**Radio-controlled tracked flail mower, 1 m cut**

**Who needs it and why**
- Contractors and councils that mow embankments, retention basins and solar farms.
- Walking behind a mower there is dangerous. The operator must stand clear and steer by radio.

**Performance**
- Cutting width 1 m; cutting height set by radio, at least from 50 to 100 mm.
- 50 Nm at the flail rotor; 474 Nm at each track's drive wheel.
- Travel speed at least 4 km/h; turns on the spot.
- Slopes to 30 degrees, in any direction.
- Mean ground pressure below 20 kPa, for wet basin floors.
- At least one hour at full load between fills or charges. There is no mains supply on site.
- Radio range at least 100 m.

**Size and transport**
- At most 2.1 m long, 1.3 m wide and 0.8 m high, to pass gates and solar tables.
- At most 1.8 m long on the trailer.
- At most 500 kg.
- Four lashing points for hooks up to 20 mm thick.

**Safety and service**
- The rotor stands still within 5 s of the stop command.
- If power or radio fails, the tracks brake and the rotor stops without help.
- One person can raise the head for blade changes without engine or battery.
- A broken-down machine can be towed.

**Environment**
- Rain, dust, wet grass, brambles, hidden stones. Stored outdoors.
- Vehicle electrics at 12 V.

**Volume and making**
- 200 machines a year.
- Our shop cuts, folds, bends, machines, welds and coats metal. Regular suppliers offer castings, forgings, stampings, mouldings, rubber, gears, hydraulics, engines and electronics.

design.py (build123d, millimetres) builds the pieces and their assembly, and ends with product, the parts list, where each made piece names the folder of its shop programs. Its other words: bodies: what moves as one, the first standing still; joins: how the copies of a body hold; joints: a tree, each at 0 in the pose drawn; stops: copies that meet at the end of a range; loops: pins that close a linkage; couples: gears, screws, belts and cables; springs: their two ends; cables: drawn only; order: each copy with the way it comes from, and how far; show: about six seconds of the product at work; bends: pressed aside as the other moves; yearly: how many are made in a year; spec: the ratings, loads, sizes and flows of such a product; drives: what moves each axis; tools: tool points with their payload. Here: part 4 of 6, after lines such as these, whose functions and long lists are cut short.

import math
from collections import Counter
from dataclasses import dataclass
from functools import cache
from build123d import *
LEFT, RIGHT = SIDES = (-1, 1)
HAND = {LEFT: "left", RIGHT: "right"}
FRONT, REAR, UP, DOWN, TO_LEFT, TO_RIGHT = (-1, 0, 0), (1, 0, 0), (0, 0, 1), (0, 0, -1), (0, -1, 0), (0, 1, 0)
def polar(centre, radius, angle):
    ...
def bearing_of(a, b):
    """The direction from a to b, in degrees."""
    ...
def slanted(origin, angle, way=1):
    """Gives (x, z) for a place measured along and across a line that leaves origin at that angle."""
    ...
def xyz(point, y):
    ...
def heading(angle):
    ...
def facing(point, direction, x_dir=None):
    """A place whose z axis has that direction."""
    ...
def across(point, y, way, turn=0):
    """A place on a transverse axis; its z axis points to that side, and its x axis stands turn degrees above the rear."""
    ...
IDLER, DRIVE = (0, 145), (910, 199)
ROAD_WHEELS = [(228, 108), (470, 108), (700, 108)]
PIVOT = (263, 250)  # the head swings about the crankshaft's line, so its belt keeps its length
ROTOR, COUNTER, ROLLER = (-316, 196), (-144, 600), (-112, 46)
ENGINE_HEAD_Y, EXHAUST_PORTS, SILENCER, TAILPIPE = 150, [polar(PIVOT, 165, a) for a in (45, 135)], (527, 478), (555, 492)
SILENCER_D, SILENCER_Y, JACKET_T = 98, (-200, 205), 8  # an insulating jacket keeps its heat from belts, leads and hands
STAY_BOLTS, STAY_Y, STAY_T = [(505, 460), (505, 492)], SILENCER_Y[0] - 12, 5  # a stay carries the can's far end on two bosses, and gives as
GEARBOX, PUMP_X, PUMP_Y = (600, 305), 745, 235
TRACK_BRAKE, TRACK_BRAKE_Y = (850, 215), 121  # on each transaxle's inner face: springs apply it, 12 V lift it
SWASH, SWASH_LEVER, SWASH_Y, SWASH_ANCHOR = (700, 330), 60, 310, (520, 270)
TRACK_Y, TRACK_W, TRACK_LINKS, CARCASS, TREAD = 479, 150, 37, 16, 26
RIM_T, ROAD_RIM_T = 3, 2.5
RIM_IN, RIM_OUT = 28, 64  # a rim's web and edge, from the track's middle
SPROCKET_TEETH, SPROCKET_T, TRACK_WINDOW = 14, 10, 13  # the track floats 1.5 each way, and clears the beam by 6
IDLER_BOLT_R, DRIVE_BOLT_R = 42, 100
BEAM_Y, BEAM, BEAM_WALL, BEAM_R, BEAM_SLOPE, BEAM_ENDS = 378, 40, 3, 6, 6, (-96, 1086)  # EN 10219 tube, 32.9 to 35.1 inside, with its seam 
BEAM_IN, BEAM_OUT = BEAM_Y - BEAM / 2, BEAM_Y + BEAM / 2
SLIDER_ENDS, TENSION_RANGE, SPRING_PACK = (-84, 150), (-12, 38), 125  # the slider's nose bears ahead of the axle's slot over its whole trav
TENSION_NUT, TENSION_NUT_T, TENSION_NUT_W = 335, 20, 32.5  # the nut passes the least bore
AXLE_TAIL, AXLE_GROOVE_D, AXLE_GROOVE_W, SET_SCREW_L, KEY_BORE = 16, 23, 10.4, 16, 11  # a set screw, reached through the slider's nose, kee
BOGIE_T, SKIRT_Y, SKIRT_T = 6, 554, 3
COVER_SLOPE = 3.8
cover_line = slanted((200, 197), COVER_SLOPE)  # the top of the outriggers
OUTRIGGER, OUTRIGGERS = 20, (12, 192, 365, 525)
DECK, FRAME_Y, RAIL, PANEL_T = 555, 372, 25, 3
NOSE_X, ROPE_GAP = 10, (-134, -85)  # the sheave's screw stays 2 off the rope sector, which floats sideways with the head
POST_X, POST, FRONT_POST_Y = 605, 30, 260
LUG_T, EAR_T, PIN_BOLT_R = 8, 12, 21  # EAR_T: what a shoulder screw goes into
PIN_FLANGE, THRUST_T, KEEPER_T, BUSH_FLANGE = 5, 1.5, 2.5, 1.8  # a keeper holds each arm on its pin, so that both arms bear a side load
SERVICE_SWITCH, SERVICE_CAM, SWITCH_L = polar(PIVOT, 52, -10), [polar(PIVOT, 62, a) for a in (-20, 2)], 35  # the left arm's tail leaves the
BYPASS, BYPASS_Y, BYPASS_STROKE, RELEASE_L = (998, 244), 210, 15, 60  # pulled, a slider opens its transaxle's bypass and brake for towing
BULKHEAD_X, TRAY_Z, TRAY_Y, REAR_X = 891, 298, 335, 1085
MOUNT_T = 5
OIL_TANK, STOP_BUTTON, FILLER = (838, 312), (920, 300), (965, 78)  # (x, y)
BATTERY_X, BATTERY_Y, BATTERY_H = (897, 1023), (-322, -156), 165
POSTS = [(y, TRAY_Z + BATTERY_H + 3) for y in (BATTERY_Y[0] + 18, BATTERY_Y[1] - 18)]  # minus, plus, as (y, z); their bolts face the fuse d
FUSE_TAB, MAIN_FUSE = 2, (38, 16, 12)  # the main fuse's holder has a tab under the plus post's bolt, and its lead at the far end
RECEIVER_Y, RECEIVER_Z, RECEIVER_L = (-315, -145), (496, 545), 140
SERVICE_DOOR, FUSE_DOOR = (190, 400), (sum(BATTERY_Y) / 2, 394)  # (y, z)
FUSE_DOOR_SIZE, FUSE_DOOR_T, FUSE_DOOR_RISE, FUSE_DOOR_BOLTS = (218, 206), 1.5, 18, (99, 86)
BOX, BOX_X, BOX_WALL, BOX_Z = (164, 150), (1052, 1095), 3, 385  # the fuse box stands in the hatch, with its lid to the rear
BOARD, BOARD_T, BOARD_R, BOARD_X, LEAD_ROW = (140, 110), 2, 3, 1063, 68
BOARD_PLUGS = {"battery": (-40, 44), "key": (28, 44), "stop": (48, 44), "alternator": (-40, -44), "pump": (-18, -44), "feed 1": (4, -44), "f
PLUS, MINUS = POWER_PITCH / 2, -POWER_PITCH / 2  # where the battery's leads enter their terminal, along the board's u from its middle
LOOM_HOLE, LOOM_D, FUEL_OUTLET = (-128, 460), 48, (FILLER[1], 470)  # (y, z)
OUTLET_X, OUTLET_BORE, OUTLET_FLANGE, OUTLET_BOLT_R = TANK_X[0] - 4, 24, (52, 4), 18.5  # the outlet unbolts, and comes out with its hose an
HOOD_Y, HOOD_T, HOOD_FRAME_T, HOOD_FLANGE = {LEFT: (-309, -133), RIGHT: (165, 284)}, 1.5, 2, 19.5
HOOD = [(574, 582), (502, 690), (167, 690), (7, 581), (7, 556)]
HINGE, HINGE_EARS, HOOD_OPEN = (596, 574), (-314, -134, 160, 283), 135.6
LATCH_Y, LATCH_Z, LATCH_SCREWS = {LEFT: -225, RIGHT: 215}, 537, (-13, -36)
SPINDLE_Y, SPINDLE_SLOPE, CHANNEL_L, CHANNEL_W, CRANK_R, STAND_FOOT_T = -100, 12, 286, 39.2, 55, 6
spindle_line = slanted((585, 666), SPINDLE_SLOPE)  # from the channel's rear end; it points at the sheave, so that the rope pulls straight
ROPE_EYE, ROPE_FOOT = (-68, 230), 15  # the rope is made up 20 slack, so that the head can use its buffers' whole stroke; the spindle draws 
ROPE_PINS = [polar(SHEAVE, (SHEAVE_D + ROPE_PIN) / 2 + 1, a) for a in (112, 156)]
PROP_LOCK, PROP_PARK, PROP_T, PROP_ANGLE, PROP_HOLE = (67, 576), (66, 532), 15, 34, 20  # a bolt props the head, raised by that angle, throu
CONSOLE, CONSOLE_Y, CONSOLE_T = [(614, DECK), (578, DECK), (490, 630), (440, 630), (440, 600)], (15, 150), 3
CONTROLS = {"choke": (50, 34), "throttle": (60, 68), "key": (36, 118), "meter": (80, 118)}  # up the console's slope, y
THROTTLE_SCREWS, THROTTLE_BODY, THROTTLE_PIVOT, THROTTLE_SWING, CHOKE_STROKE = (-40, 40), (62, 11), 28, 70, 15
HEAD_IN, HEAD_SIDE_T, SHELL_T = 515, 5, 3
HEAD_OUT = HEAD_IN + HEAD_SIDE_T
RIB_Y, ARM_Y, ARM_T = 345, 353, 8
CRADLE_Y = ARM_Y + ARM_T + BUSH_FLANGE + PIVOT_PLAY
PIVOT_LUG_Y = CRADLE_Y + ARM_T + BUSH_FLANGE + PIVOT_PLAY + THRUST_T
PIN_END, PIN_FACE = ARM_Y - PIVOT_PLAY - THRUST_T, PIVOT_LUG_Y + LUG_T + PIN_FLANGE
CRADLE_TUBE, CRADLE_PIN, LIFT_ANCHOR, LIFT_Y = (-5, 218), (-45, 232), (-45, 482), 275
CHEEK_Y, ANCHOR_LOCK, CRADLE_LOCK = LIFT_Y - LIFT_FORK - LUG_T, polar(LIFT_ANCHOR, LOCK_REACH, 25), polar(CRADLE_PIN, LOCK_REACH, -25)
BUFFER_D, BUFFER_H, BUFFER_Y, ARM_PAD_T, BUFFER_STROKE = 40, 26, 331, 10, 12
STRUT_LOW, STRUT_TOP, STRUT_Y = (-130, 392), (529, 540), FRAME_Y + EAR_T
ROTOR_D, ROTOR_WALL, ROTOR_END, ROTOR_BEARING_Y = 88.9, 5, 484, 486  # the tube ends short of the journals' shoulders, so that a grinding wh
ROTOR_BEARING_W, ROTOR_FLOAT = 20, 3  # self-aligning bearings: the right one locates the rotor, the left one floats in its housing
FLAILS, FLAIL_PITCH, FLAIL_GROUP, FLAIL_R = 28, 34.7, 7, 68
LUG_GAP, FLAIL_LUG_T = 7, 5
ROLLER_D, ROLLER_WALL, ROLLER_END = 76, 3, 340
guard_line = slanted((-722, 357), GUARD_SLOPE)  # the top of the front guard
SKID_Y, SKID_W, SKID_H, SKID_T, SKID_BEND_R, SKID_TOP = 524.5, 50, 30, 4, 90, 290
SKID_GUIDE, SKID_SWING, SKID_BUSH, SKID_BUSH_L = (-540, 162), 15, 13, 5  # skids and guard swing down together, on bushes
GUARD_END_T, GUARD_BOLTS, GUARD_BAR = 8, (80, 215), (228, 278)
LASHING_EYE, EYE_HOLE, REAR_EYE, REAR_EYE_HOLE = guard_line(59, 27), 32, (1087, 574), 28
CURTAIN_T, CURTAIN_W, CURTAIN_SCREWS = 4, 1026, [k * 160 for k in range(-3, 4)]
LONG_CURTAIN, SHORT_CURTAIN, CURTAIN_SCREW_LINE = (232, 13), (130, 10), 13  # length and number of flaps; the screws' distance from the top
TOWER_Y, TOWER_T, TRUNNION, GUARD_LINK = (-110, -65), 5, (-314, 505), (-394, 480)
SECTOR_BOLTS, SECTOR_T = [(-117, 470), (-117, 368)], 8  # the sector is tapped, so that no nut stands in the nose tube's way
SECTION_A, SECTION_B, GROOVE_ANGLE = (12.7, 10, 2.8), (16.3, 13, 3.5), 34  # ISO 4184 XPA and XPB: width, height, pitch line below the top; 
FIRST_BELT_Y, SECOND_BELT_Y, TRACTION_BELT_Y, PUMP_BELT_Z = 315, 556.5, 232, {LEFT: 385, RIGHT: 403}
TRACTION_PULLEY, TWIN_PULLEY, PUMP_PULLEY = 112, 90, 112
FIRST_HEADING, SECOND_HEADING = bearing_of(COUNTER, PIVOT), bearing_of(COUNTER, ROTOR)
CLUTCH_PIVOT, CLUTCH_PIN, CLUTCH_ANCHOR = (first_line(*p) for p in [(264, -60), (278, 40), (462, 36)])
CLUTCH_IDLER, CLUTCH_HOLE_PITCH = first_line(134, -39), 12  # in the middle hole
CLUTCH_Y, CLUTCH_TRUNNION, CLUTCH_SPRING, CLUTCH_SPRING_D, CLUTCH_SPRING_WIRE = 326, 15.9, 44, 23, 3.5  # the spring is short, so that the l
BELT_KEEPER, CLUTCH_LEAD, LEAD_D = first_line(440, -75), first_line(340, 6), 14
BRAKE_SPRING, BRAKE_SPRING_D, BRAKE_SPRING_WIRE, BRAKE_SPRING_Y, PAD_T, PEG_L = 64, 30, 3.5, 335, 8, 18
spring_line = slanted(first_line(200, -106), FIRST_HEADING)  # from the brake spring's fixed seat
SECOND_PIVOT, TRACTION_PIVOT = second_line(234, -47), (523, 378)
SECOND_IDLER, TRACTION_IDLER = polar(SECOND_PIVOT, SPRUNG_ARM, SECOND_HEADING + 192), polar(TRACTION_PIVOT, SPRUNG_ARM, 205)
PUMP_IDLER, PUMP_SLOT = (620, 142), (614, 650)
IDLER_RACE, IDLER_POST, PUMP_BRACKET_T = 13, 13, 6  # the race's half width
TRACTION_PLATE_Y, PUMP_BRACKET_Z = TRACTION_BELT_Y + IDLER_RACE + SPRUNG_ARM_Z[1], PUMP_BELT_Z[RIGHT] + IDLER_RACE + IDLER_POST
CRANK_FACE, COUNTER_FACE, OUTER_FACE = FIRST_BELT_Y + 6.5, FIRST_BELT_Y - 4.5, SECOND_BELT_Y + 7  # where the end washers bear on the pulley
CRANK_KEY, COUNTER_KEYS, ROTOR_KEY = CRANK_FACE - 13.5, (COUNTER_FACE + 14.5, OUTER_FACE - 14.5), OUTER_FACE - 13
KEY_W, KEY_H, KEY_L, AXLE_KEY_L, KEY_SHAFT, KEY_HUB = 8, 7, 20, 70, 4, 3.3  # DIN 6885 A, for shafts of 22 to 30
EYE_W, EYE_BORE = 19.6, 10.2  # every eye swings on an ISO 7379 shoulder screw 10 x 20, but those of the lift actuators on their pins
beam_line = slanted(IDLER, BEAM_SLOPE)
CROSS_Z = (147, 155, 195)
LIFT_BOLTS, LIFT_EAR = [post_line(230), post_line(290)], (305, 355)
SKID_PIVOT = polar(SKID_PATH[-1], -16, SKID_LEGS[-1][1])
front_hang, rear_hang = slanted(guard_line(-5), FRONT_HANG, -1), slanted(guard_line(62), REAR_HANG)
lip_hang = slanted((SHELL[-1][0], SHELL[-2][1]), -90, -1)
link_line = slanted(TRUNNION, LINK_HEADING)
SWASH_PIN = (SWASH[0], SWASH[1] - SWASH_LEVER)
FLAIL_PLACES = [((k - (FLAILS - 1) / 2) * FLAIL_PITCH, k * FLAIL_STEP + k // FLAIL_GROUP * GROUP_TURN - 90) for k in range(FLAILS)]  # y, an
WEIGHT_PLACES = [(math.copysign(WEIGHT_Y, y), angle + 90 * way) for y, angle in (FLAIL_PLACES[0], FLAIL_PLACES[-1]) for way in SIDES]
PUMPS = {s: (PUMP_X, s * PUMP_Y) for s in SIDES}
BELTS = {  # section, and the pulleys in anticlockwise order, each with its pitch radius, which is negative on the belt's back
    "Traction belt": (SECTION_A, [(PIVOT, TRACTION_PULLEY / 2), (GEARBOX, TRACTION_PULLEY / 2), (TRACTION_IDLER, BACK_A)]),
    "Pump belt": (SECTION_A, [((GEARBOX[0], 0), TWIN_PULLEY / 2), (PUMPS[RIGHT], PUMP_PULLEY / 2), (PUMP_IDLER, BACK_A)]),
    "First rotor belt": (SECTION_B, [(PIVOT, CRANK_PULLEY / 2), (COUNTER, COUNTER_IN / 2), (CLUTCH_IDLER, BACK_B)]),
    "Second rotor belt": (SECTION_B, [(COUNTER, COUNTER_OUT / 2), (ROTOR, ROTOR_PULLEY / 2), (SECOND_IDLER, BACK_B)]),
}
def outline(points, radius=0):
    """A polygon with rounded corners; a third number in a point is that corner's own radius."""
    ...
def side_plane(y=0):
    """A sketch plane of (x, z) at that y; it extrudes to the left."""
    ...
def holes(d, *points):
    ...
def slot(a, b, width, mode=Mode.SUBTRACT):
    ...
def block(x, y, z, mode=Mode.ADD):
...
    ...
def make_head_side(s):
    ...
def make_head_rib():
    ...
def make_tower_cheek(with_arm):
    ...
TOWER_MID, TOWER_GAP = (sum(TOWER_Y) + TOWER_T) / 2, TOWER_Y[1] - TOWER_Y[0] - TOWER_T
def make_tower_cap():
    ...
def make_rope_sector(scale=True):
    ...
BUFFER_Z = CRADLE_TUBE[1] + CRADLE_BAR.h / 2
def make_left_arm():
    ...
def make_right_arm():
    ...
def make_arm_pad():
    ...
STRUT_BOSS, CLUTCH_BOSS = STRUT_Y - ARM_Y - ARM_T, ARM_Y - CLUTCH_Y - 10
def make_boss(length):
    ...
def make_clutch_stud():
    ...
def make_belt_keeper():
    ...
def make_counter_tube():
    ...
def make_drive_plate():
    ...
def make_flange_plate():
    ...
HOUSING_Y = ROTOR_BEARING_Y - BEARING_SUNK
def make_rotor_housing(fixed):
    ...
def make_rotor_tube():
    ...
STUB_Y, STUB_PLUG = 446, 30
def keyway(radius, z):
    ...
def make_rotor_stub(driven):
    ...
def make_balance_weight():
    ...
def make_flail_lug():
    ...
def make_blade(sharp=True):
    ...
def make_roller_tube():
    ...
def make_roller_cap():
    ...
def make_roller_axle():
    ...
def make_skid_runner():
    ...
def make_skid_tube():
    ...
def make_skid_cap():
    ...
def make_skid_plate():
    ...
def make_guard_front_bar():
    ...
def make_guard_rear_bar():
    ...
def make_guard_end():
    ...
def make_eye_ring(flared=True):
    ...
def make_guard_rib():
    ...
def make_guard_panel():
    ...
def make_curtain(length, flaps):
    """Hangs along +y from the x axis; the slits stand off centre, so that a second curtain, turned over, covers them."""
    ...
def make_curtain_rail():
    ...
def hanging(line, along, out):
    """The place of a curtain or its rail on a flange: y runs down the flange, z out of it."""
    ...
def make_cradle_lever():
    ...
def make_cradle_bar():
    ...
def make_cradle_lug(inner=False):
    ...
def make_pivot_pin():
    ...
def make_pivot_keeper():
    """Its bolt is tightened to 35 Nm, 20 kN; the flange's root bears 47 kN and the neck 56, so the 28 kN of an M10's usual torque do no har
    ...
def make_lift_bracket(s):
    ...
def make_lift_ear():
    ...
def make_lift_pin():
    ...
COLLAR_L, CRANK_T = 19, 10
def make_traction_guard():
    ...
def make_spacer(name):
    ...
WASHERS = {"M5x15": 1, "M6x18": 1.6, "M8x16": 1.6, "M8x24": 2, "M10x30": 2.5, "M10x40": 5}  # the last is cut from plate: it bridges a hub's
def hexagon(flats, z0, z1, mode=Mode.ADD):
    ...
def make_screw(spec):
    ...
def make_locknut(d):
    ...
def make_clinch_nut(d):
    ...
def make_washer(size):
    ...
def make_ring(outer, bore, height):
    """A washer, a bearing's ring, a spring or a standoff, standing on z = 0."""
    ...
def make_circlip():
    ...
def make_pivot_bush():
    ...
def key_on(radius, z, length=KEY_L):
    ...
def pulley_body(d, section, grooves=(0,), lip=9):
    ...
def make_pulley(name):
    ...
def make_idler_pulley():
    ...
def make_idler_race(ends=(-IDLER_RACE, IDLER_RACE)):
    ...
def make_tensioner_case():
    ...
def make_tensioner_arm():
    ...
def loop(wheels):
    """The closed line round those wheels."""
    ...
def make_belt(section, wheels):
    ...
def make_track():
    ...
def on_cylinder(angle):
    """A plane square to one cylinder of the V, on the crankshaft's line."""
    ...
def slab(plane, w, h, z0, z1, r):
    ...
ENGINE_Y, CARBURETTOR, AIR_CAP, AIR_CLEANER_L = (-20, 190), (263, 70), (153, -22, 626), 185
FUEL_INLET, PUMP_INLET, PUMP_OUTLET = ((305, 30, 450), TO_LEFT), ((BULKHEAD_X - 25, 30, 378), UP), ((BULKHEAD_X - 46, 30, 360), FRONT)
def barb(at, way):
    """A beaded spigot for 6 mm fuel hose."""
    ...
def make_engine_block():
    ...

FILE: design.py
def make_engine_shroud():
    x, z = PIVOT
    with BuildPart() as shroud:
        with BuildSketch(side_plane(ENGINE_Y[0])):
            add(outline([(x - 70, z - 108), (x + 70, z - 108), (x + 112, z - 40), (x + 168, z + 110), (x + 100, z + 185), (x - 100, z + 185), (x - 168, z + 110), (x - 112, z - 40)], 35))
        extrude(amount=85)
        fillet(shroud.edges().group_by(Axis.Y)[0], 18)
        rod(170, xyz(PIVOT, -105), xyz(PIVOT, -118))  # flywheel screen
    return shroud.part


def make_valve_cover():
    with BuildPart() as cover:
        slab(Plane.XY, 112, 92, 0, 28, 18)
        fillet(cover.edges().group_by(Axis.Z)[-1], 10)
    return cover.part


def make_air_cleaner():
    axis = Plane(AIR_CAP, z_dir=(1, 1, 0))
    outlet = axis.origin + axis.z_dir * (AIR_CLEANER_L - 32)
    with BuildPart() as cleaner:
        profile = [(0, 3), (20, 3), (20, 0), (55, 0, 5), (55, 42), (61, 42), (61, 56), (55, 56), (55, 90), (57, 90), (57, 112), (55, 112), (55, AIR_CLEANER_L, 10), (0, AIR_CLEANER_L)]
        revolve(axis.location * (Plane.XZ * outline(profile)), Axis(axis.origin, axis.z_dir))
        rod(46, outlet, outlet + Vector(46, -46, 24))  # inlet
        rod(40, outlet + Vector(38, -38, 20), outlet + Vector(46, -46, 24), Mode.SUBTRACT)
        for z in (12, 24, 70, 80):  # ribs round cap and can
            rod(113, axis.origin + axis.z_dir * z, axis.origin + axis.z_dir * (z + 2.5))
        for turn in (35, 215):  # the cap's two toggle clips
            with Locations(axis.location * Rot(Z=turn) * Pos(59, 0, 49)):
                Box(12, 14, 38)
        rod(50, (*CARBURETTOR, 490), (*CARBURETTOR, AIR_CAP[2] - 20))
    return cleaner.part


def make_silencer():
    pipe = ENGINE_HEAD_Y + 32
    with BuildPart() as silencer:
        rod(SILENCER_D, *[xyz(SILENCER, y) for y in SILENCER_Y])
        fillet(silencer.edges().filter_by(GeomType.CIRCLE), 8)
        rod(30, xyz(TAILPIPE, -190), xyz(TAILPIPE, -FRAME_Y))
        rod(26, xyz(TAILPIPE, -210), xyz(TAILPIPE, -FRAME_Y), Mode.SUBTRACT)
        for x, z in EXHAUST_PORTS:
            block((x - 20, x + 20), (ENGINE_HEAD_Y, ENGINE_HEAD_Y + 6), (z - 36, z + 36))
            rod(30, (x, ENGINE_HEAD_Y, z), (x, pipe + 16, z))
        rod(26, xyz(EXHAUST_PORTS[1], pipe), xyz(EXHAUST_PORTS[0], pipe))
        rod(27, xyz(EXHAUST_PORTS[0], pipe), xyz(SILENCER, pipe))
        drill("silencer")
        for point in STAY_BOLTS:
            rod(18, xyz(point, SILENCER_Y[0]), xyz(point, STAY_Y))
        drill("silencer stay", d=8, depth=24)
    return silencer.part


def make_silencer_jacket():
    ends = [xyz(SILENCER, y) for y in SILENCER_Y]
    with BuildPart() as jacket:
        rod(SILENCER_D + 2 * JACKET_T, *ends)
        rod(SILENCER_D, *ends, Mode.SUBTRACT)
        rod(30, xyz(EXHAUST_PORTS[0], ENGINE_HEAD_Y + 32), xyz(SILENCER, ENGINE_HEAD_Y + 32), Mode.SUBTRACT)
    return jacket.part


CRANK_END = CRANK_FACE - 0.5


def make_crankshaft():
    with BuildPart() as shaft:
        turned([(35, TRACTION_BELT_Y - 17), (28, CRANK_END)], start=62)
        key_on(14, TRACTION_BELT_Y - 3)
        keyway(14, CRANK_KEY)
        rod(10, (0, 0, CRANK_END), (0, 0, CRANK_END - 28), Mode.SUBTRACT)
    return shaft.part


GEARBOX_FOOT = CROSS_Z[2] + 20 + LUG_T


def make_gearbox_case():
    x, z = GEARBOX
    with BuildPart() as case:
        slab(Plane((x, 0, 0)), 88, 88, GEARBOX_FOOT, z + 46, 8)
        rod(60, (x, 44, z), (x, TRACTION_BELT_Y - 24, z))
        rod(60, (x, 0, z), (x, 0, PUMP_BELT_Z[LEFT] - 24))
        rod(30.1, (x, -1, z), (x, TRACTION_BELT_Y, z), Mode.SUBTRACT)
        rod(30.1, (x, 0, z), (x, 0, PUMP_BELT_Z[LEFT]), Mode.SUBTRACT)
        block((x - 38, x + 38), (-38, 38), (z - 38, z + 38), Mode.SUBTRACT)
        drill("gearbox", d=8, depth=24)
    return case.part


def make_keyed_shaft(inside, shoulder, end, key, bevel_gear=False, key_length=KEY_L):
    """The shaft of a bought unit: 30 in its bearings, 25 with a key outside, tapped M10."""
    with BuildPart() as shaft:
        turned([(30, shoulder), (25, end)], start=inside)
        if bevel_gear:  # its pitch cone
            spin_round([(0, inside), (19.8, inside), (33.8, inside + 14), (33.8, inside + 17), (0, inside + 17)])
        key_on(12.5, key, key_length)
        rod(10, (0, 0, end), (0, 0, end - 28), Mode.SUBTRACT)
    return shaft.part


PUMP_TOP, AXLE_INSIDE = 368, 200

def make_transaxle_case(s):
    x, z = DRIVE
    face = BEAM_IN - MOUNT_T
    with BuildPart() as case:
        extrude(side_plane(265) * Face(loop([(DRIVE, 80), ((PUMP_X + 10, 232), 92)])), amount=110, dir=TO_LEFT)
        fillet(case.edges().filter_by(Plane.XZ), 12)
        rod(72, xyz(DRIVE, 260), xyz(DRIVE, face))
        extrude(side_plane(face) * outline([(x - 86, 134), (x + 86, 134), (x + 86, 316), (x - 86, 316)], 14), amount=16)
        slab(Plane((PUMP_X, PUMP_Y - 2, 0)), 140, 124, 280, PUMP_TOP, 20)  # pump and motor
        rod(76, xyz((PUMP_X + 20, 205), 160), xyz((PUMP_X + 20, 205), 100))  # oil filter
        rod(64, xyz(TRACK_BRAKE, 160), xyz(TRACK_BRAKE, TRACK_BRAKE_Y))
        x0, y0, z0 = xyz(BYPASS, BYPASS_Y)
        rod(26, (x0 - 50, y0, z0), (x0 - 6, y0, z0))
        rod(12.1, (x0 - 46, y0, z0), (x0 - 6, y0, z0), Mode.SUBTRACT)
        rod(30.1, xyz(DRIVE, AXLE_INSIDE - 1), xyz(DRIVE, face), Mode.SUBTRACT)
        rod(15.1, (PUMP_X, PUMP_Y, PUMP_TOP - 61), (PUMP_X, PUMP_Y, PUMP_TOP), Mode.SUBTRACT)
        rod(16.1, xyz(SWASH, 264), xyz(SWASH, SWASH_Y), Mode.SUBTRACT)
        drill("transaxle", d=10, depth=22)
        if s == LEFT:
            mirror(about=Plane.XZ, mode=Mode.REPLACE)
    return case.part


def make_bypass_plunger():
    with BuildPart() as plunger:
        turned([(12, 0), (6, 10)], start=-45)
    return plunger.part


def make_ball_knob():
    with BuildPart() as knob:
        spin_round([(0, -10), (3, -10), (3, 0), (7, 0), (12.5, 6, 8), (12.5, 22, 10), (0, 22)])
    return knob.part


def make_service_switch():
    with BuildPart() as switch:
        turned([(12, SWITCH_L)])
    return switch.part


def make_pump_input(s):
    fan = 420 - PUMP_BELT_Z[s]
    with BuildPart() as part:  # shaft, pulley and fan, as the transaxle is sold
        pulley_body(PUMP_PULLEY, SECTION_A)
        rod(15, (0, 0, PUMP_TOP - 60 - PUMP_BELT_Z[s]), (0, 0, fan))
        rod(56, (0, 0, fan), (0, 0, fan + 24))
        with Locations((0, 0, fan + 12)), PolarLocations(55, 8):
            Box(62, 30, 2, rotation=(35, 0, 0))
    return part.part


def make_swash_lever():
    with BuildPart() as lever:
        with BuildSketch():
            slot((0, 0), (-SWASH_LEVER, 0), 26, Mode.ADD)
            holes(8, (-SWASH_LEVER, 0))
        extrude(amount=-EAR_T)
        rod(16, (0, 0, -EAR_T), (0, 0, 265 - SWASH_Y))
    return lever.part


def eye(z, neck, length):
    """An eye for a shoulder screw along y at that height, on a neck that reaches so far along z."""
    rod(20, (0, -EYE_W / 2, z), (0, EYE_W / 2, z))
    rod(neck, (0, 0, z), (0, 0, z + length))
    rod(EYE_BORE, (0, -20, z), (0, 20, z), Mode.SUBTRACT)


STROKE, GEARCASE, ACTUATOR_CLOSED = 50, (14, 44), {"Lift": 210, "Servo": 155, "Clutch": 155}
MOTORS = {"Lift": (38, 34, 58), "Servo": (38, 34, 58), "Clutch": (33, 28, 48)}  # offset, diameter, length


def make_actuator_housing(use):
    top, (offset, d, _) = ACTUATOR_CLOSED[use] - 19, MOTORS[use]
    with BuildPart() as housing:
        with BuildSketch(Plane.XY.offset(GEARCASE[0])):
            slot((0, 0), (-offset, 0), d + 10, Mode.ADD)
        extrude(amount=GEARCASE[1] - GEARCASE[0])
        fillet(housing.edges().filter_by(Plane.XY), 2)
        eye(0, 19, GEARCASE[0] + 1)
        rod(33, (0, 0, GEARCASE[1]), (0, 0, top))
        rod(36, (0, 0, top - 14), (0, 0, top))  # end cap with the wiper
        rod(19.2, (0, 0, GEARCASE[1] - 2), (0, 0, top), Mode.SUBTRACT)
    return housing.part


def make_actuator_motor(use):
    offset, d, length = MOTORS[use]
    with BuildPart() as motor:
        rod(d, (-offset, 0, GEARCASE[1]), (-offset, 0, GEARCASE[1] + length))
        fillet(motor.edges().group_by(Axis.Z)[-1], 3)
    return motor.part


def make_actuator_rod(use):
    with BuildPart() as part:
        eye(0, 19, GEARCASE[1] - ACTUATOR_CLOSED[use])
    return part.part


def make_clutch_rod():
    end = -CLUTCH_TRUNNION / 2
    with BuildPart() as part:  # M8 in its end, which bears on the trunnion
        rod(19, (0, 0, GEARCASE[1] - ACTUATOR_CLOSED["Clutch"]), (0, 0, end))
        rod(8, (0, 0, end), (0, 0, end - 20), Mode.SUBTRACT)
    return part.part


STRUT_BODY = 468


def make_strut_body():
    with BuildPart() as body:
        turned([(32, STRUT_BODY)], start=20, chamfer=3)
        eye(0, 16, 22)
        rod(22.2, (0, 0, 100), (0, 0, STRUT_BODY), Mode.SUBTRACT)
    return body.part


def make_strut_rod():
    with BuildPart() as part:
        turned([(22, -28)], start=-380, chamfer=1.5)
        eye(0, 16, -30)
    return part.part


def make_crank_handle():
    with BuildPart() as handle:
        spin_round([(0, -CRANK_T), (4, -CRANK_T), (4, 0), (8, 0), (8, 6), (11.5, 50, 60), (10, 84, 5), (0, 84)])
    return handle.part


def make_filler_cap():
    with BuildPart() as cap:
        with BuildSketch(Plane.XY.offset(-13)):
            Circle(44)
            with PolarLocations(62, 6):
                Circle(25, mode=Mode.SUBTRACT)
        extrude(amount=25)
        fillet(cap.edges().filter_by(Axis.Z).filter_by(lambda e: abs(math.hypot(e.center().X, e.center().Y) - 44) < 0.1 and abs(e.center().Y) > 1), 4)
        rod(NECK_THREAD, (0, 0, -13), (0, 0, 0), Mode.SUBTRACT)
        rod(14, (0, 0, 12), (0, 0, 24))  # vent
    return cap.part


def make_battery():
    with BuildPart() as battery:
        block(BATTERY_X, BATTERY_Y, (TRAY_Z, TRAY_Z + BATTERY_H))
        fillet(battery.edges().filter_by(Axis.Z) + battery.edges().group_by(Axis.Z)[-1], 4)
        for y, z in POSTS:
            block((BATTERY_X[1] - 18, BATTERY_X[1]), (y - 8, y + 8), (z - 9, z + 7))
            rod(6, (BATTERY_X[1] - 15, y, z), (BATTERY_X[1], y, z), Mode.SUBTRACT)
    return battery.part


def make_main_fuse():
    length, width, height = MAIN_FUSE
    with BuildPart() as fuse:
        slab(Plane.XY, 22, 14, 0, FUSE_TAB, 3)
        Hole(CLEARANCE[6] / 2)
        slab(Plane((-length / 2 - 10, 0, 0)), length, width, 0, height, 3)
    return fuse.part


def lead_holes():
    """Where the leads enter the fuse box, as (u, v) on the board: the battery's two, and one cable for each other terminal."""
    return [(u + pole, math.copysign(LEAD_ROW, v)) for name, (u, v) in BOARD_PLUGS.items() for pole in ((PLUS, MINUS) if name == "battery" else (0,))]


def make_fuse_box():
    (x0, x1), y, floor = BOX_X, FUSE_DOOR[0], BOX_X[0] + BOX_WALL
    plane = Plane((0, y, BOX_Z), x_dir=TO_RIGHT, z_dir=REAR)
    with BuildPart() as box:
        slab(plane, 2 * FUSE_DOOR_BOLTS[0] + 14, 24, WALL_OUT, WALL_OUT + BOX_WALL, 4)  # lugs
        slab(plane, *BOX, x0, x1, 7)
        with BuildSketch(plane.offset(floor)):
            RectangleRounded(*[size - 2 * BOX_WALL for size in BOX], 4)
        extrude(amount=x1 - floor, mode=Mode.SUBTRACT)
        for name, top, d in (("box lid", x1, 10), ("board", BOARD_X, 8)):
            for (_, u, v), _ in FIX[name].seats:
                rod(d, (floor, u, v), (top, u, v))
            drill(name, d=FIX[name].d, depth=FIX[name].length + 2)
        for u, v in lead_holes():  # membrane grommets
            rod(6.4, (x0, y + v, BOX_Z - u), (floor, y + v, BOX_Z - u), Mode.SUBTRACT)
        drill("fuse box")
    return box.part


def make_box_lid():
    with BuildPart() as lid:
        slab(Plane((0, FUSE_DOOR[0], BOX_Z), x_dir=TO_RIGHT, z_dir=REAR), *BOX, BOX_X[1], BOX_X[1] + BOX_WALL, 7)
        drill("box lid")
    return lid.part


def make_pick_up():
    with BuildPart() as weight:
        turned([(18, PICK_UP_L - BARB_L), (8, PICK_UP_L - 4), (9, PICK_UP_L)], [(5, PICK_UP_L)], chamfer=0.3)
    return weight.part


def make_receiver():
    x = BULKHEAD_X + PANEL_T
    with BuildPart() as receiver:
        block((x, x + RECEIVER_L), RECEIVER_Y, RECEIVER_Z)
        fillet(receiver.edges().filter_by(Axis.X), 4)
        block((x, x + 3), (RECEIVER_Y[0] - 16, RECEIVER_Y[1] + 16), (RECEIVER_Z[0] + 2, RECEIVER_Z[1] - 3))
        rod(20, (x + 100, -205, RECEIVER_Z[1]), (x + 100, -205, RECEIVER_Z[1] + 12))  # aerial
        with BuildSketch(Plane.XY.offset(RECEIVER_Z[1])):  # finger slot
            with Locations((x + 76, RECEIVER_Y[0] + 15)):
                SlotOverall(36, 9)
        extrude(amount=-4, mode=Mode.SUBTRACT)
        drill("receiver")
    return receiver.part


def make_fuel_pump():
    with BuildPart() as pump:
        block((BULKHEAD_X - 3, BULKHEAD_X), (-14, 74), (335, 365))
        block((BULKHEAD_X - 46, BULKHEAD_X), (6, 54), (322, 378))
        barb(*PUMP_INLET)
        barb(*PUMP_OUTLET)
        drill("fuel pump")
    return pump.part


def make_o_ring():
    bore, cord = O_RING
    with BuildPart() as ring:
        Torus((bore + cord) / 2, cord / 2)
    return ring.part


def make_buffer():
    r = BUFFER_D / 2
    with BuildPart() as buffer:
        spin_round([(4, 0), (r, 0), (r, BUFFER_H, 4), (0, BUFFER_H), (0, 13), (4, 13)])
    return buffer.part


def make_throttle_plate():
    length, width = THROTTLE_BODY
    with BuildPart() as plate:  # the lever turns between two friction cheeks
        slab(Plane.XY, 2 * THROTTLE_SCREWS[1] + 12, 22, 0, 1.5, 4)
        extrude(side_plane() * outline([(-length / 2, 0), (-length / 2, -8), (-12, -THROTTLE_PIVOT - 9, 6), (12, -THROTTLE_PIVOT - 9, 6), (length / 2, -8), (length / 2, 0)]), amount=width / 2, both=True)
        block((-26, 26), (-1.55, 1.55), (-THROTTLE_PIVOT - 9, 1.5), Mode.SUBTRACT)
        rod(5, (0, -width / 2, -THROTTLE_PIVOT), (0, width / 2, -THROTTLE_PIVOT))
        with Locations(*[(u, 0, 0) for u in THROTTLE_SCREWS]):
            Hole(CLEARANCE[4] / 2)
    return plate.part


def make_throttle_lever():
    lever = slanted((0, -THROTTLE_PIVOT), 90 - THROTTLE_SWING / 2)  # at full throttle
    with BuildPart() as part:
        with BuildSketch(side_plane()):
            slot(lever(0), lever(56), 8, Mode.ADD)
            with Locations(lever(0)):
                Circle(7)
            holes(5.1, lever(0))
        extrude(amount=1.5, both=True)
        extrude(side_plane() * outline([lever(50, -5), lever(76, -8), lever(76, 8), lever(50, 5)], 3), amount=9, both=True)
    return part.part


def make_choke_guide():
    with BuildPart() as guide:
        turned([(12, 0), (18, 4)], [(5.1, 4)], -30)
    return guide.part


def make_choke_knob():
    with BuildPart() as knob:
        spin_round([(0, -24), (2.5, -24), (2.5, 4), (5, 4), (5, 14), (11, 16, 1), (11, 22, 3), (0, 22)])
    return knob.part


def make_panel_part(profile, barrel, depth):
    """A part for a round hole: its profile above the panel as (radius, z), and its threaded barrel below."""
    with BuildPart() as part:
        spin_round([(0, -depth), (barrel / 2, -depth), (barrel / 2, 0), *profile, (0, profile[-1][1])])
    return part.part


def make_panel_nut(d):
    with BuildPart() as nut:
        hexagon(d + 5, 0, 5)
        Hole(d / 2)
    return nut.part


def make_tube_plug():
    with BuildPart() as plug:
        spin_round([(0, -12), (7.5, -12), (8.3, -10), (8.3, -2), (7.9, -2), (7.9, 0), (10, 0), (10, 3, 2), (0, 3)])
    return plug.part


def make_grommet(d, t, lip, wall=3):
    r = d / 2
    with BuildPart() as grommet:
        spin_round([(r - wall, -2), (r + lip, -2, 1), (r + lip, 0), (r, 0), (r, t), (r + lip, t), (r + lip, t + 2, 1), (r - wall, t + 2)])
    return grommet.part


def make_oil_cap():
    with BuildPart() as cap:
        turned([(43, 24)], chamfer=1.5)
        with Locations((0, 0, 12)), PolarLocations(22, 18):
            Cylinder(1.4, 24, mode=Mode.SUBTRACT)
    return cap.part


def make_lamp():
    with BuildPart() as lamp:
        slab(Plane.XY, 34, 100, 0, 18, 12)
        fillet(lamp.edges().group_by(Axis.Z)[-1], 5)
        rod(12, (0, 0, 0), (0, 0, -16))
    return lamp.part


LATCH_PIVOT, BAIL_PIVOT, BAIL_END, LATCH_T = (0, 8.4), (-7, 6), 26.5, 1.2


def make_latch_base():
    with BuildPart() as base:
        block((-42, 5), (-7.15, 7.15), (0, LATCH_T))
        extrude(side_plane() * outline([(-5, 0), (5, 0), (5, 13.4, 4.9), (-5, 13.4, 4.9)]), amount=7.15, both=True)
        block((-6, 6), (-5.95, 5.95), (LATCH_T, 14), Mode.SUBTRACT)
        with Locations(*[(x, 0, 0) for x in LATCH_SCREWS]):
            Cylinder(2.15, 2 * LATCH_T + 1, mode=Mode.SUBTRACT)
        rod(3, xyz(LATCH_PIVOT, -9.2), xyz(LATCH_PIVOT, 9.2))
    return base.part


def make_latch_lever():
    with BuildPart() as lever:
        extrude(side_plane() * outline([(6.6, 15, 6), (-47, 15), (-47, 12), (-9, 2.6, 2), (6.6, 1.8, 6)]), amount=8.5, both=True)
        block((-48, 7), (-7.3, 7.3), (0, 15 - LATCH_T), Mode.SUBTRACT)
        block((0, 7), (-7.3, 7.3), (0, 15), Mode.SUBTRACT)
        for point in (LATCH_PIVOT, BAIL_PIVOT):
            rod(3.1, xyz(point, -9), xyz(point, 9), Mode.SUBTRACT)
        with Locations(*[(x, 0, 0) for x in LATCH_SCREWS]):
            Hole(4)
    return lever.part


def make_latch_grip():
    with BuildPart() as grip:
        block((-77, -47), (-9, 9), (9, 17))
        fillet(grip.edges().filter_by(Axis.Z).group_by(Axis.X)[0], 6)
    return grip.part


def make_latch_bail():
    x, z = BAIL_PIVOT
    with BuildPart() as bail:
        with BuildLine() as path:
            FilletPolyline((x - 1.5, -11, z), (BAIL_END, -11, z), (BAIL_END, 11, z), (x - 1.5, 11, z), radius=3.9)
        with BuildSketch(Plane((x - 1.5, -11, z), z_dir=REAR)):
            Circle(1.5)
        sweep(path=path.wire())
        for s in SIDES:
            rod(2.9, (x, s * 7.3, z), (x, s * 11, z))
    return bail.part


def make_latch_catch():
    x = BAIL_END - 1.5
    with BuildPart() as catch:
        block((x - 5, x + 14), (-14, 14), (0, 1.5))
        extrude(side_plane() * outline([(x - 3, 0), (x, 0), (x, 6), (x - 0.3, 9.2, 1), (x - 3, 9.2, 1.5)]), amount=5, both=True)
        with Locations((33, -9, 0), (33, 9, 0)):
            Cylinder(2.1, 4, mode=Mode.SUBTRACT)
    return catch.part


# ================================================================ Places
HERE = Location()


def copies(piece, *places):
    return [at * piece for at in places]


def both(point, y, way=1, turn=0):
    """The left and the right place on a transverse axis; way 1 points z outward."""
    return [across(point, s * y, s * way, turn) for s in SIDES]


def around(point, offset, way=1, turn=0):
    """The four places that far to each side of the tracks' middles; way 1 points z away from the middle."""
    return [across(point, s * TRACK_Y + t * offset, t * way, turn) for s in SIDES for t in SIDES]


def along_line(line, along, out, y):
    """A place on a slanted line: x runs along it, y to the right."""
    a, b = (Vector(xyz(line(along + k, out), y)) for k in (0, 1))
    return Location(Plane(a, x_dir=b - a, z_dir=(b - a).cross(Vector(TO_RIGHT))))


def pointing(a, b, y, at=None):
    """A place at a, or at the point at, whose z axis points from a to b and whose y axis is transverse."""
    return facing(xyz(at or a, y), heading(bearing_of(a, b)), heading(bearing_of(a, b) - 90))


def mirrored(member):
    """The left and the right place of a tube that is drawn on the right."""
    return [Pos(0, -2 * member.a[1], 0) * member.place, member.place]


def seats_of(test):
    return [(fixing, Vector(point), Vector(way)) for fixing in FIX.values() if test(fixing) for point, way in fixing.seats]


def screws(spec):
    return [facing(p + way * (-20 if spec == SHOULDER else WASHERS.get(f.washer, 0)), tuple(way)) * make_screw(spec) for f, p, way in seats_of(lambda f: f.screw == spec)]


def locknuts(d):
    return [facing(p - way * f.grip, tuple(-way)) * make_locknut(d) for f, p, way in seats_of(lambda f: f.grip and f.d == d)]


def clinch_nuts(d):
    return [facing(p - way * f.clinch, tuple(-way)) * make_clinch_nut(d) for f, p, way in seats_of(lambda f: f.clinch and f.d == d)]


def washers(size):
    return copies(make_washer(size), *[facing(p, tuple(way)) for _, p, way in seats_of(lambda f: f.washer == size)])


ACTUATORS = {  # kind, anchor, pin, y
    **{f"{HAND[s]} lift actuator": ("Lift", LIFT_ANCHOR, CRADLE_PIN, s * (LIFT_Y - 10)) for s in SIDES},
    **{f"{HAND[s]} swash actuator": ("Servo", SWASH_ANCHOR, SWASH_PIN, s * (SWASH_Y + 10)) for s in SIDES},
    "clutch actuator": ("Clutch", CLUTCH_ANCHOR, CLUTCH_PIN, CLUTCH_Y),
}


def actuator_places(use, rod_end=False):
    return [pointing(a, b, y, b if rod_end else a) for kind, a, b, y in ACTUATORS.values() if kind == use]


FLAIL_AXES = [(polar(ROTOR, FLAIL_R, a), y, a) for y, a in FLAIL_PLACES]
BEARING_PLACES = {
    6004: [at for wheel in ROAD_WHEELS for at in around(wheel, WHEEL_HUB, -1)] + both(ROLLER, ROLLER_END, -1),
    6005: both(DRIVE, SKIRT_OUT),
    6204: around(IDLER, IDLER_HUB, -1),
    6205: [across(COUNTER, ARM_Y, 1), across(COUNTER, DRIVE_PLATE_OUT, -1)],
    2206: both(ROTOR, ROTOR_BEARING_Y),
}
TENSIONERS = [along_line(beam_line, 0, 0, s * BEAM_Y) * Rot(X=180 * (s == LEFT)) for s in SIDES]
LATCHES = [facing((HOOD[-1][0], LATCH_Y[s], LATCH_Z), FRONT, UP) for s in SIDES]
HOOD_SIDES = [(y, way) for s in SIDES for y, way in zip(HOOD_Y[s], SIDES)]
CONSOLE_FACE = heading(bearing_of(CONSOLE[1], CONSOLE[2]) - 90)
CONSOLE_MID = sum(CONSOLE_Y) / 2
CHOKE, THROTTLE, KEY_SWITCH, HOUR_METER = map(on_console, CONTROLS)
LAMP, STOP = Pos(466, CONSOLE_MID, CONSOLE[2][1] + CONSOLE_T), Pos(*STOP_BUTTON, DECK + 2)
OIL_TANKS = [Pos(OIL_TANK[0], s * OIL_TANK[1], DECK + 2) for s in SIDES]
UNDER_DECK, UNDER_CONSOLE = Pos(0, 0, -7), Pos(0, 0, -5 - CONSOLE_T)
BOARD_PLACE = facing((BOARD_X, FUSE_DOOR[0], BOX_Z), REAR, DOWN)
PICK_UP = facing((FILLER[0] - PICK_UP_L / 2, FILLER[1], TANK_FLOOR + 9), REAR)
OUTLET = facing((OUTLET_X, *FUEL_OUTLET), FRONT)
BARBS = [PICK_UP * Pos(0, 0, PICK_UP_L - BARB_L), facing((OUTLET_X + OUTLET_SPIGOT, *FUEL_OUTLET), REAR), OUTLET * Pos(0, 0, OUTLET_FLANGE[1]),
         *[facing(*spigot) for spigot in (PUMP_INLET, PUMP_OUTLET, FUEL_INLET)]]  # the root of each hose's end, in the fuel's order
BUFFERS = [Pos(CRADLE_TUBE[0], s * BUFFER_Y, BUFFER_Z) * Rot(Z=180 * (s == LEFT)) for s in SIDES]
IN_CHANNEL = lambda along: along_line(spindle_line, along, 0, SPINDLE_Y)
ON_SPINDLE = lambda along, out=0: facing(xyz(spindle_line(along, out), SPINDLE_Y), heading(SPINDLE_SLOPE))
SKID_SPINDLE, CLUTCH_LINK = pointing(GUARD_LINK, TRUNNION, TOWER_MID), actuator_places("Clutch", True)[0]
AS_SIDE = lambda y: side_plane(y).location
BELT_IDLERS = [*[Pos(PUMP_IDLER[0], s * PUMP_IDLER[1], PUMP_BELT_Z[s]) for s in SIDES], across(TRACTION_IDLER, TRACTION_BELT_Y, 1)]
WIDE_IDLERS = [across(CLUTCH_IDLER, FIRST_BELT_Y, 1), across(SECOND_IDLER, SECOND_BELT_Y, -1)]
SPRUNG_ARMS = [across(TRACTION_PIVOT, TRACTION_PLATE_Y, -1, bearing_of(TRACTION_PIVOT, TRACTION_IDLER)), across(SECOND_PIVOT, DRIVE_PLATE_OUT, 1, bearing_of(SECOND_PIVOT, SECOND_IDLER))]
SPRING_SEATS = [facing(xyz(spring_line(along), BRAKE_SPRING_Y), heading(FIRST_HEADING + turn), heading(FIRST_HEADING - 90)) for along, turn in ((0, 0), (BRAKE_SPRING, 180))]
RELEASES = [facing(xyz(BYPASS, s * BYPASS_Y), REAR) for s in SIDES]
PAST_RACE = Pos(0, 0, IDLER_RACE)
SEAT_AT = SLIDER_ENDS[1] + SPRING_PACK + SPRING_SEAT

if __name__ == "__main__":
    assembly = Compound(children=[
        *copies(make_track_beam(), mirrored(TRACK_BEAM)[0] * Rot(X=180), TRACK_BEAM.place),  # Track beam
        CROSS_TUBES[0].place * make_front_cross_tube(),  # Front cross tube-1
        *copies(make_bed_tube(), CROSS_TUBES[1].place, CROSS_TUBES[2].place),  # Bed tube
        *copies(make_front_post(), *mirrored(FRONT_POST)),  # Front post
        *copies(make_main_post(), *mirrored(MAIN_POST)),  # Main post
        DIAGONAL[LEFT].place * make_diagonal(LEFT),  # Left diagonal-1
        DIAGONAL[RIGHT].place * make_diagonal(RIGHT),  # Right diagonal-1
        NOSE_TUBE[LEFT].place * make_nose_tube(LEFT),  # Left nose tube-1
        NOSE_TUBE[RIGHT].place * make_nose_tube(RIGHT),  # Right nose tube-1

        DECK_TUBE.place * make_deck_tube(),  # Deck tube-1
        HERE * make_top_rail(LEFT),  # Left top rail-1
        HERE * make_top_rail(RIGHT),  # Right top rail-1
        *copies(make_spacer("Post sleeve"), *[facing(*seat) for seat in on_both(LIFT_BOLTS, LIFT_Y - POST)]),  # Post sleeve
        *copies(make_lift_ear(), *pair(CHEEK_Y, LUG_T)),  # Lift ear
        *copies(make_spacer("Deck sleeve"), *[Pos(x, y, DECK - RAIL) for (x, y, _), _ in FIX["spindle stand"].seats]),  # Deck sleeve
        *copies(make_spacer("Small deck sleeve"), *[Pos(x, y, DECK - RAIL) for (x, y, _), _ in FIX["grille front"].seats + FIX["console"].seats]),  # Small deck sleeve
        *copies(make_spacer("Apron sleeve"), *[facing(p, REAR) for p, _ in FIX["apron"].seats]),  # Apron sleeve
        HERE * make_front_brace(),  # Front brace-1
        HERE * make_engine_bed(),  # Engine bed-1
        HERE * make_gearbox_plate(),  # Gearbox plate-1
        *copies(make_transaxle_plate(), *pair(BEAM_IN - MOUNT_T, MOUNT_T)),  # Transaxle plate
        *copies(make_pivot_lug(), *pair(PIVOT_LUG_Y, LUG_T)),  # Pivot lug
        *copies(make_swash_lug(), *pair(SWASH_Y - EAR_T, EAR_T)),  # Swash lug
        flat_at(TRACTION_PLATE_Y + LUG_T) * make_traction_idler_plate(),  # Traction idler plate-1
        *copies(make_pump_idler_bracket(), *[Pos(0, s * PUMP_IDLER[1], 0) for s in SIDES]),  # Pump idler bracket
        flat_at(STAY_Y) * make_silencer_stay(),  # Silencer stay-1
        *copies(make_strut_lug(), *pair(FRAME_Y, EAR_T)),  # Strut lug
        flat_at(ROPE_GAP[0]) * make_sheave_lug(),  # Sheave lug-1
        *copies(make_rope_pin(), *[across(p, ROPE_GAP[0] - EAR_T, 1) for p in ROPE_PINS]),  # Rope keeper
        flat_at(ROPE_GAP[1] + PROP_T) * make_prop_lug(),  # Prop lug-1
        *copies(make_hinge_ear(), *[flat_at(y + 6) for y in HINGE_EARS]),  # Hinge ear
        *copies(make_latch_plate(), *[Pos(0, y, 0) for y in LATCH_Y.values()]),  # Latch plate
        *copies(make_bogie_plate(), *pair(BEAM_OUT, BOGIE_T)),  # Bogie plate
        *copies(make_outrigger(), *[across(cover_line(u, -OUTRIGGER / 2), s * BOGIE_OUT, s, COVER_SLOPE + 90) for s in SIDES for u in OUTRIGGERS]),  # Outrigger
        *copies(make_tension_nut(), *[at * Pos(TENSION_NUT, 0, 0) for at in TENSIONERS]),  # Tension nut
        HERE * make_side_panel(LEFT),  # Left side panel-1
        HERE * make_side_panel(RIGHT),  # Right side panel-1
        HERE * make_tray(),  # Tray-1
        *copies(make_battery_stop(), *[Pos(sum(BATTERY_X) / 2, y + s * 4.2, TRAY_Z) for s, y in zip(SIDES, BATTERY_Y)]),  # Battery stop

        HERE * make_engine_block(),  # Engine block-1
        HERE * make_engine_shroud(),  # Engine shroud-1
        *copies(make_valve_cover(), *[on_cylinder(a).offset(196).location for a in (45, 135)]),  # Valve cover
        HERE * make_air_cleaner(),  # Air cleaner-1
        across(PIVOT, 0, 1) * make_crankshaft(),  # Crankshaft-1
        HERE * make_silencer(),  # Silencer-1
        HERE * make_silencer_jacket(),  # Silencer jacket-1
        HERE * make_air_duct(),  # Air duct-1
        across(PIVOT, TRACTION_BELT_Y, 1) * make_pulley("Engine traction pulley"),  # Engine traction pulley-1
        across(PIVOT, TRACTION_BELT_Y + 9, 1) * make_spacer("Crank spacer"),  # Crank spacer-1
        across(PIVOT, FIRST_BELT_Y, 1) * make_pulley("Engine rotor pulley"),  # Engine rotor pulley-1
        HERE * make_gearbox_case(),  # Gearbox case-1
        across(GEARBOX, 0, 1) * make_keyed_shaft(20, TRACTION_BELT_Y - 17, TRACTION_BELT_Y + 8.5, TRACTION_BELT_Y - 4, True),  # Gearbox input-1
        Pos(GEARBOX[0], 0, 0) * make_keyed_shaft(GEARBOX[1] + 20, PUMP_BELT_Z[LEFT] - 9, PUMP_BELT_Z[RIGHT] + 8.5, PUMP_BELT_Z[LEFT] + 9, True),  # Gearbox output-1
        across(GEARBOX, TRACTION_BELT_Y, 1) * make_pulley("Gearbox pulley"),  # Gearbox pulley-1
        Pos(GEARBOX[0], 0, PUMP_BELT_Z[LEFT]) * make_pulley("Twin pulley"),  # Twin pulley-1
        AS_SIDE(TRACTION_BELT_Y) * make_belt(*BELTS["Traction belt"]),  # Traction belt-1
        *copies(make_belt(*BELTS["Pump belt"]), Pos(0, 0, PUMP_BELT_Z[LEFT]) * Rot(X=180), Pos(0, 0, PUMP_BELT_Z[RIGHT])),  # Pump belt
        *copies(make_idler_pulley(), *BELT_IDLERS),  # Belt idler
        *copies(make_idler_race(), *BELT_IDLERS),  # Belt idler race
        BELT_IDLERS[0] * PAST_RACE * make_spacer("Long idler post"),  # Long idler post-1
        BELT_IDLERS[1] * PAST_RACE * make_spacer("Idler post"),  # Idler post-1
        *copies(make_tensioner_case(), *SPRUNG_ARMS),  # Belt tensioner case
        *copies(make_tensioner_arm(), *SPRUNG_ARMS),  # Belt tensioner arm
        HERE * make_traction_guard(),  # Traction belt guard-1
        HERE * make_transaxle_case(LEFT),  # Left transaxle-1
        HERE * make_transaxle_case(RIGHT),  # Right transaxle-1
        Pos(*PUMPS[LEFT], PUMP_BELT_Z[LEFT]) * make_pump_input(LEFT),  # Left pump input-1
        Pos(*PUMPS[RIGHT], PUMP_BELT_Z[RIGHT]) * make_pump_input(RIGHT),  # Right pump input-1
        *copies(make_keyed_shaft(AXLE_INSIDE, TRACK_Y - WHEEL_HUB, SKIRT_OUT + 11.5, TRACK_Y, key_length=AXLE_KEY_L), *both(DRIVE, 0)),  # Drive axle
        *copies(make_bypass_plunger(), *RELEASES),  # Bypass plunger
        *copies(make_tapped_rod(RELEASE_L), *RELEASES),  # Release slider
        *copies(make_ball_knob(), *[at * Pos(0, 0, RELEASE_L) for at in RELEASES]),  # Ball knob
        *copies(make_swash_lever(), *both(SWASH, SWASH_Y, turn=90)),  # Swash lever
        *copies(make_actuator_housing("Lift"), *actuator_places("Lift")),  # Lift actuator housing
        *copies(make_actuator_rod("Lift"), *actuator_places("Lift", True)),  # Lift actuator rod
        *copies(make_actuator_motor("Lift"), *actuator_places("Lift")),  # Lift actuator motor
        *copies(make_actuator_housing("Servo"), *actuator_places("Servo")),  # Servo actuator housing
        *copies(make_actuator_rod("Servo"), *actuator_places("Servo", True)),  # Servo actuator rod
        *copies(make_actuator_motor("Servo"), *actuator_places("Servo")),  # Servo actuator motor
        *copies(make_actuator_housing("Clutch"), *actuator_places("Clutch")),  # Clutch actuator housing
        CLUTCH_LINK * make_clutch_rod(),  # Clutch actuator rod-1
        *copies(make_actuator_motor("Clutch"), *actuator_places("Clutch")),  # Clutch actuator motor

        *copies(make_slider(), *TENSIONERS),  # Slider
        *copies(make_ring(31.5, 16.3, SPRING_PACK), *[at * Pos(SLIDER_ENDS[1], 0, 0) * Rot(Y=90) for at in TENSIONERS]),  # Spring pack
        *copies(make_spacer("Spring seat"), *[at * Pos(SEAT_AT, 0, 0) * Rot(Y=-90) for at in TENSIONERS]),  # Spring seat
        *copies(make_guide_rod(), *[at * Pos(SEAT_AT, 0, 0) * Rot(Y=-90) for at in TENSIONERS]),  # Guide rod
        *copies(make_screw("ISO4762 M16x100"), *[at * Pos(SEAT_AT + 100, 0, 0) * Rot(Y=90) for at in TENSIONERS]),  # Tension screw
        *copies(make_idler_axle(), *both(IDLER, BEAM_Y)),  # Idler axle
        *copies(make_screw(f"ISO4026 M10x{SET_SCREW_L}"), *[at * Pos(-AXLE_GROOVE_D / 2 - SET_SCREW_L, 0, 0) * Rot(Y=-90) for at in TENSIONERS]),  # Set screw M10x16
        *copies(make_spacer("Idler inner spacer"), *both(IDLER, TRACK_Y - IDLER_HUB + 14)),  # Idler inner spacer
        *copies(make_idler_hub(), *both(IDLER, TRACK_Y)),  # Idler hub
        *copies(make_idler_rim(), *around(IDLER, RIM_IN)),  # Idler rim
        *copies(make_idler_cap(), *both(IDLER, TRACK_Y + RIM_IN + RIM_T)),  # Idler cap
        *copies(make_road_axle(), *[at for wheel in ROAD_WHEELS for at in both(wheel, TRACK_Y)]),  # Road wheel axle
        *copies(make_road_hub(), *[at for wheel in ROAD_WHEELS for at in both(wheel, TRACK_Y)]),  # Road wheel hub
        *copies(make_road_rim(), *[at for wheel in ROAD_WHEELS for at in around(wheel, RIM_IN)]),  # Road wheel rim
        *copies(make_spacer("Road wheel spacer"), *[at for wheel in ROAD_WHEELS for at in around(wheel, WHEEL_HUB)]),  # Road wheel spacer
        *copies(make_drive_hub(), *both(DRIVE, TRACK_Y)),  # Drive hub
        *copies(make_sprocket(), *both(DRIVE, TRACK_Y)),  # Sprocket
        *copies(make_drive_rim(), *around(DRIVE, RIM_IN)),  # Drive rim
        *copies(make_spacer("Rim spacer"), *[across(polar(DRIVE, DRIVE_BOLT_R, a), s * TRACK_Y + t * SPROCKET_T / 2, t) for s in SIDES for t in SIDES for a in range(0, 360, 90)]),  # Rim spacer
        *copies(make_spacer("Drive axle spacer"), *both(DRIVE, TRACK_Y + WHEEL_HUB)),  # Drive axle spacer
        *copies(make_track(), *[AS_SIDE(s * TRACK_Y) for s in SIDES]),  # Track
        HERE * make_track_skirt(LEFT),  # Left track plate-1
        HERE * make_track_skirt(RIGHT),  # Right track plate-1
        *copies(make_outboard_housing(), *both(DRIVE, SKIRT_OUT, turn=COVER_SLOPE)),  # Outboard housing
        *copies(make_track_cover(), *[along_line(cover_line, 0, 0, s * (SKIRT_Y - COVER_W / 2)) for s in SIDES]),  # Track cover
        *copies(make_badge(), *pair(SKIRT_OUT, 2)),  # Badge

        *copies(make_cradle_lever(), *pair(CRADLE_Y, ARM_T)),  # Cradle lever
        CRADLE_BAR.place * make_cradle_bar(),  # Cradle bar-1
        *copies(make_cradle_lug(), *pair(LIFT_Y, EAR_T)),  # Cradle lug
        *copies(make_cradle_lug(inner=True), *pair(CHEEK_Y, LUG_T)),  # Inner cradle lug
        *copies(make_spacer("Cradle sleeve"), *[at * Pos(0, 0, -CRADLE_BAR.h) for at in BUFFERS]),  # Cradle sleeve
        *copies(make_buffer(), *BUFFERS),  # Buffer
        *copies(make_pivot_bush(), *both(PIVOT, CRADLE_Y + ARM_T, -1), *both(PIVOT, ARM_Y + ARM_T, -1)),  # Pivot bush
        *copies(make_pivot_pin(), *both(PIVOT, PIN_FACE, -1)),  # Pivot pin
        *copies(make_ring(36, 20.2, THRUST_T), *both(PIVOT, PIVOT_LUG_Y, -1), *both(PIVOT, PIN_END)),  # Thrust washer
        *copies(make_pivot_keeper(), *both(PIVOT, PIN_END)),  # Pivot keeper
        across(SERVICE_SWITCH, -ARM_Y - ARM_T - 2, -1) * make_service_switch(),  # Service switch-1
        *copies(make_panel_nut(12), across(SERVICE_SWITCH, -PIVOT_LUG_Y, 1), across(SERVICE_SWITCH, -PIVOT_LUG_Y - LUG_T, -1)),  # Switch nut
        pair(LIFT_Y, EAR_T)[0] * make_lift_bracket(LEFT),  # Lift bracket-1
        pair(LIFT_Y, EAR_T)[1] * make_lift_bracket(RIGHT),  # Right lift bracket-1
        *copies(make_lift_pin(), *both(LIFT_ANCHOR, CHEEK_Y + 0.2), *both(CRADLE_PIN, CHEEK_Y + 0.2)),  # Lift pin
        *copies(make_strut_body(), *[pointing(STRUT_LOW, STRUT_TOP, s * (STRUT_Y + 10)) for s in SIDES]),  # Strut body
        *copies(make_strut_rod(), *[pointing(STRUT_LOW, STRUT_TOP, s * (STRUT_Y + 10), STRUT_TOP) for s in SIDES]),  # Strut rod

        HERE * make_head_shell(),  # Head shell-1
        HERE * make_head_back(),  # Head back-1
        pair(HEAD_IN, HEAD_SIDE_T)[0] * make_head_side(LEFT),  # Left head side-1
        pair(HEAD_IN, HEAD_SIDE_T)[1] * make_head_side(RIGHT),  # Right head side-1
        *copies(make_head_rib(), *pair(RIB_Y, ARM_T)),  # Head rib
        flat_at(TOWER_Y[0] + TOWER_T) * make_tower_cheek(True),  # Left tower cheek-1
        flat_at(TOWER_Y[1] + TOWER_T) * make_tower_cheek(False),  # Right tower cheek-1
        along_line(link_line, -2, 36, TOWER_MID) * make_tower_cap(),  # Tower cap-1
        flat_at(TOWER_Y[0] + TOWER_T + SECTOR_T) * make_rope_sector(),  # Rope sector-1
        across(ROPE_EYE, TOWER_Y[0] - 18, 1) * make_spacer("Rope post"),  # Rope post-1
        pair(ARM_Y, ARM_T)[0] * make_left_arm(),  # Left arm-1
        pair(ARM_Y, ARM_T)[1] * make_right_arm(),  # Right arm-1
        *copies(make_arm_pad(), *[at * Pos(0, 0, BUFFER_H) for at in BUFFERS]),  # Arm pad
        *copies(make_boss(STRUT_BOSS), *both(STRUT_LOW, ARM_Y + ARM_T)),  # Strut boss
        across(CLUTCH_ANCHOR, ARM_Y, -1) * make_boss(CLUTCH_BOSS),  # Clutch boss-1
        across(CLUTCH_PIVOT, ARM_Y, 1) * make_clutch_stud(),  # Clutch stud-1
        across(BELT_KEEPER, ARM_Y, -1) * make_belt_keeper(),  # Belt keeper-1
        across(COUNTER, ARM_Y, 1) * make_counter_tube(),  # Countershaft tube-1
        flat_at(DRIVE_PLATE_OUT) * make_drive_plate(),  # Drive plate-1
        flat_at(-HEAD_OUT) * make_flange_plate(),  # Flange plate-1
        across(ROTOR, -HOUSING_Y, -1) * make_rotor_housing(False),  # Left rotor housing-1
        across(ROTOR, HOUSING_Y, 1) * make_rotor_housing(True),  # Right rotor housing-1
        across(ROTOR, ROTOR_BEARING_Y, -1) * make_circlip(),  # Bore circlip-1
        across(ROTOR, ROTOR_BEARING_Y + ROTOR_BEARING_W, 1) * make_spacer("Rotor spacer"),  # Rotor spacer-1
        across(ROTOR, 0, 1) * make_rotor_tube(),  # Rotor tube-1
        across(ROTOR, -STUB_Y, -1) * make_rotor_stub(False),  # Left rotor stub-1
        across(ROTOR, STUB_Y, 1) * make_rotor_stub(True),  # Right rotor stub-1
        *copies(make_flail_lug(), *[across(ROTOR, y + t * (LUG_GAP + FLAIL_LUG_T) / 2, 1, a) for _, y, a in FLAIL_AXES for t in SIDES]),  # Flail lug
        *copies(make_balance_weight(), *[across(ROTOR, y, 1, a) for y, a in WEIGHT_PLACES]),  # Balance weight
        *copies(make_spacer("Flail bush"), *[across(p, y - LUG_GAP / 2, 1) for p, y, _ in FLAIL_AXES]),  # Flail bush
        *copies(make_blade(), *[across(p, y + t * 0.2, t, a) for p, y, a in FLAIL_AXES for t in SIDES]),  # Blade
        across(ROLLER, 0, 1) * make_roller_tube(),  # Roller tube-1
        *copies(make_roller_cap(), *both(ROLLER, ROLLER_END, -1)),  # Roller cap
        across(ROLLER, 0, 1) * make_roller_axle(),  # Roller axle-1
        *copies(make_spacer("Roller spacer"), *both(ROLLER, ROLLER_END)),  # Roller spacer
        *copies(make_skid_runner(), *[flat_at(s * (SKID_Y + SKID_W / 2)) for s in SIDES]),  # Skid runner
        *copies(make_skid_tube(), mirrored(SKID_TUBE)[0] * Rot(X=180), SKID_TUBE.place),  # Skid tube
        *copies(make_skid_cap(), *mirrored(SKID_TUBE)),  # Skid cap
        *copies(make_skid_plate(), *pair(SKID_Y - SKID_T, SKID_T)),  # Skid plate
        *copies(make_spacer("Skid bush"), *both(SKID_PIVOT, HEAD_OUT), *both(SKID_GUIDE, HEAD_OUT)),  # Skid bush
        HERE * make_guard_front_bar(),  # Guard front bar-1
        along_line(guard_line, sum(GUARD_BAR) / 2, -SKID_H / 2, -GUARD_IN) * Rot(Z=90) * make_guard_rear_bar(),  # Guard rear bar-1
        *copies(make_guard_end(), *pair(GUARD_IN, GUARD_END_T)),  # Guard end
        *copies(make_eye_ring(), *both(LASHING_EYE, SKID_Y, -1)),  # Eye ring
        *copies(make_guard_rib(), *[flat_at(y + TOWER_T) for y in TOWER_Y]),  # Guard rib
        along_line(guard_line, 0, 0, 0) * make_guard_panel(),  # Guard panel-1
        *copies(make_curtain(*LONG_CURTAIN), hanging(front_hang, 20 - CURTAIN_SCREW_LINE, 0), hanging(rear_hang, 26 - CURTAIN_SCREW_LINE, 0)),  # Long curtain
        hanging(lip_hang, 22 - CURTAIN_SCREW_LINE, 0) * make_curtain(*SHORT_CURTAIN),  # Short curtain-1
        hanging(front_hang, 20, CURTAIN_T) * make_curtain_rail(),  # Curtain rail-1
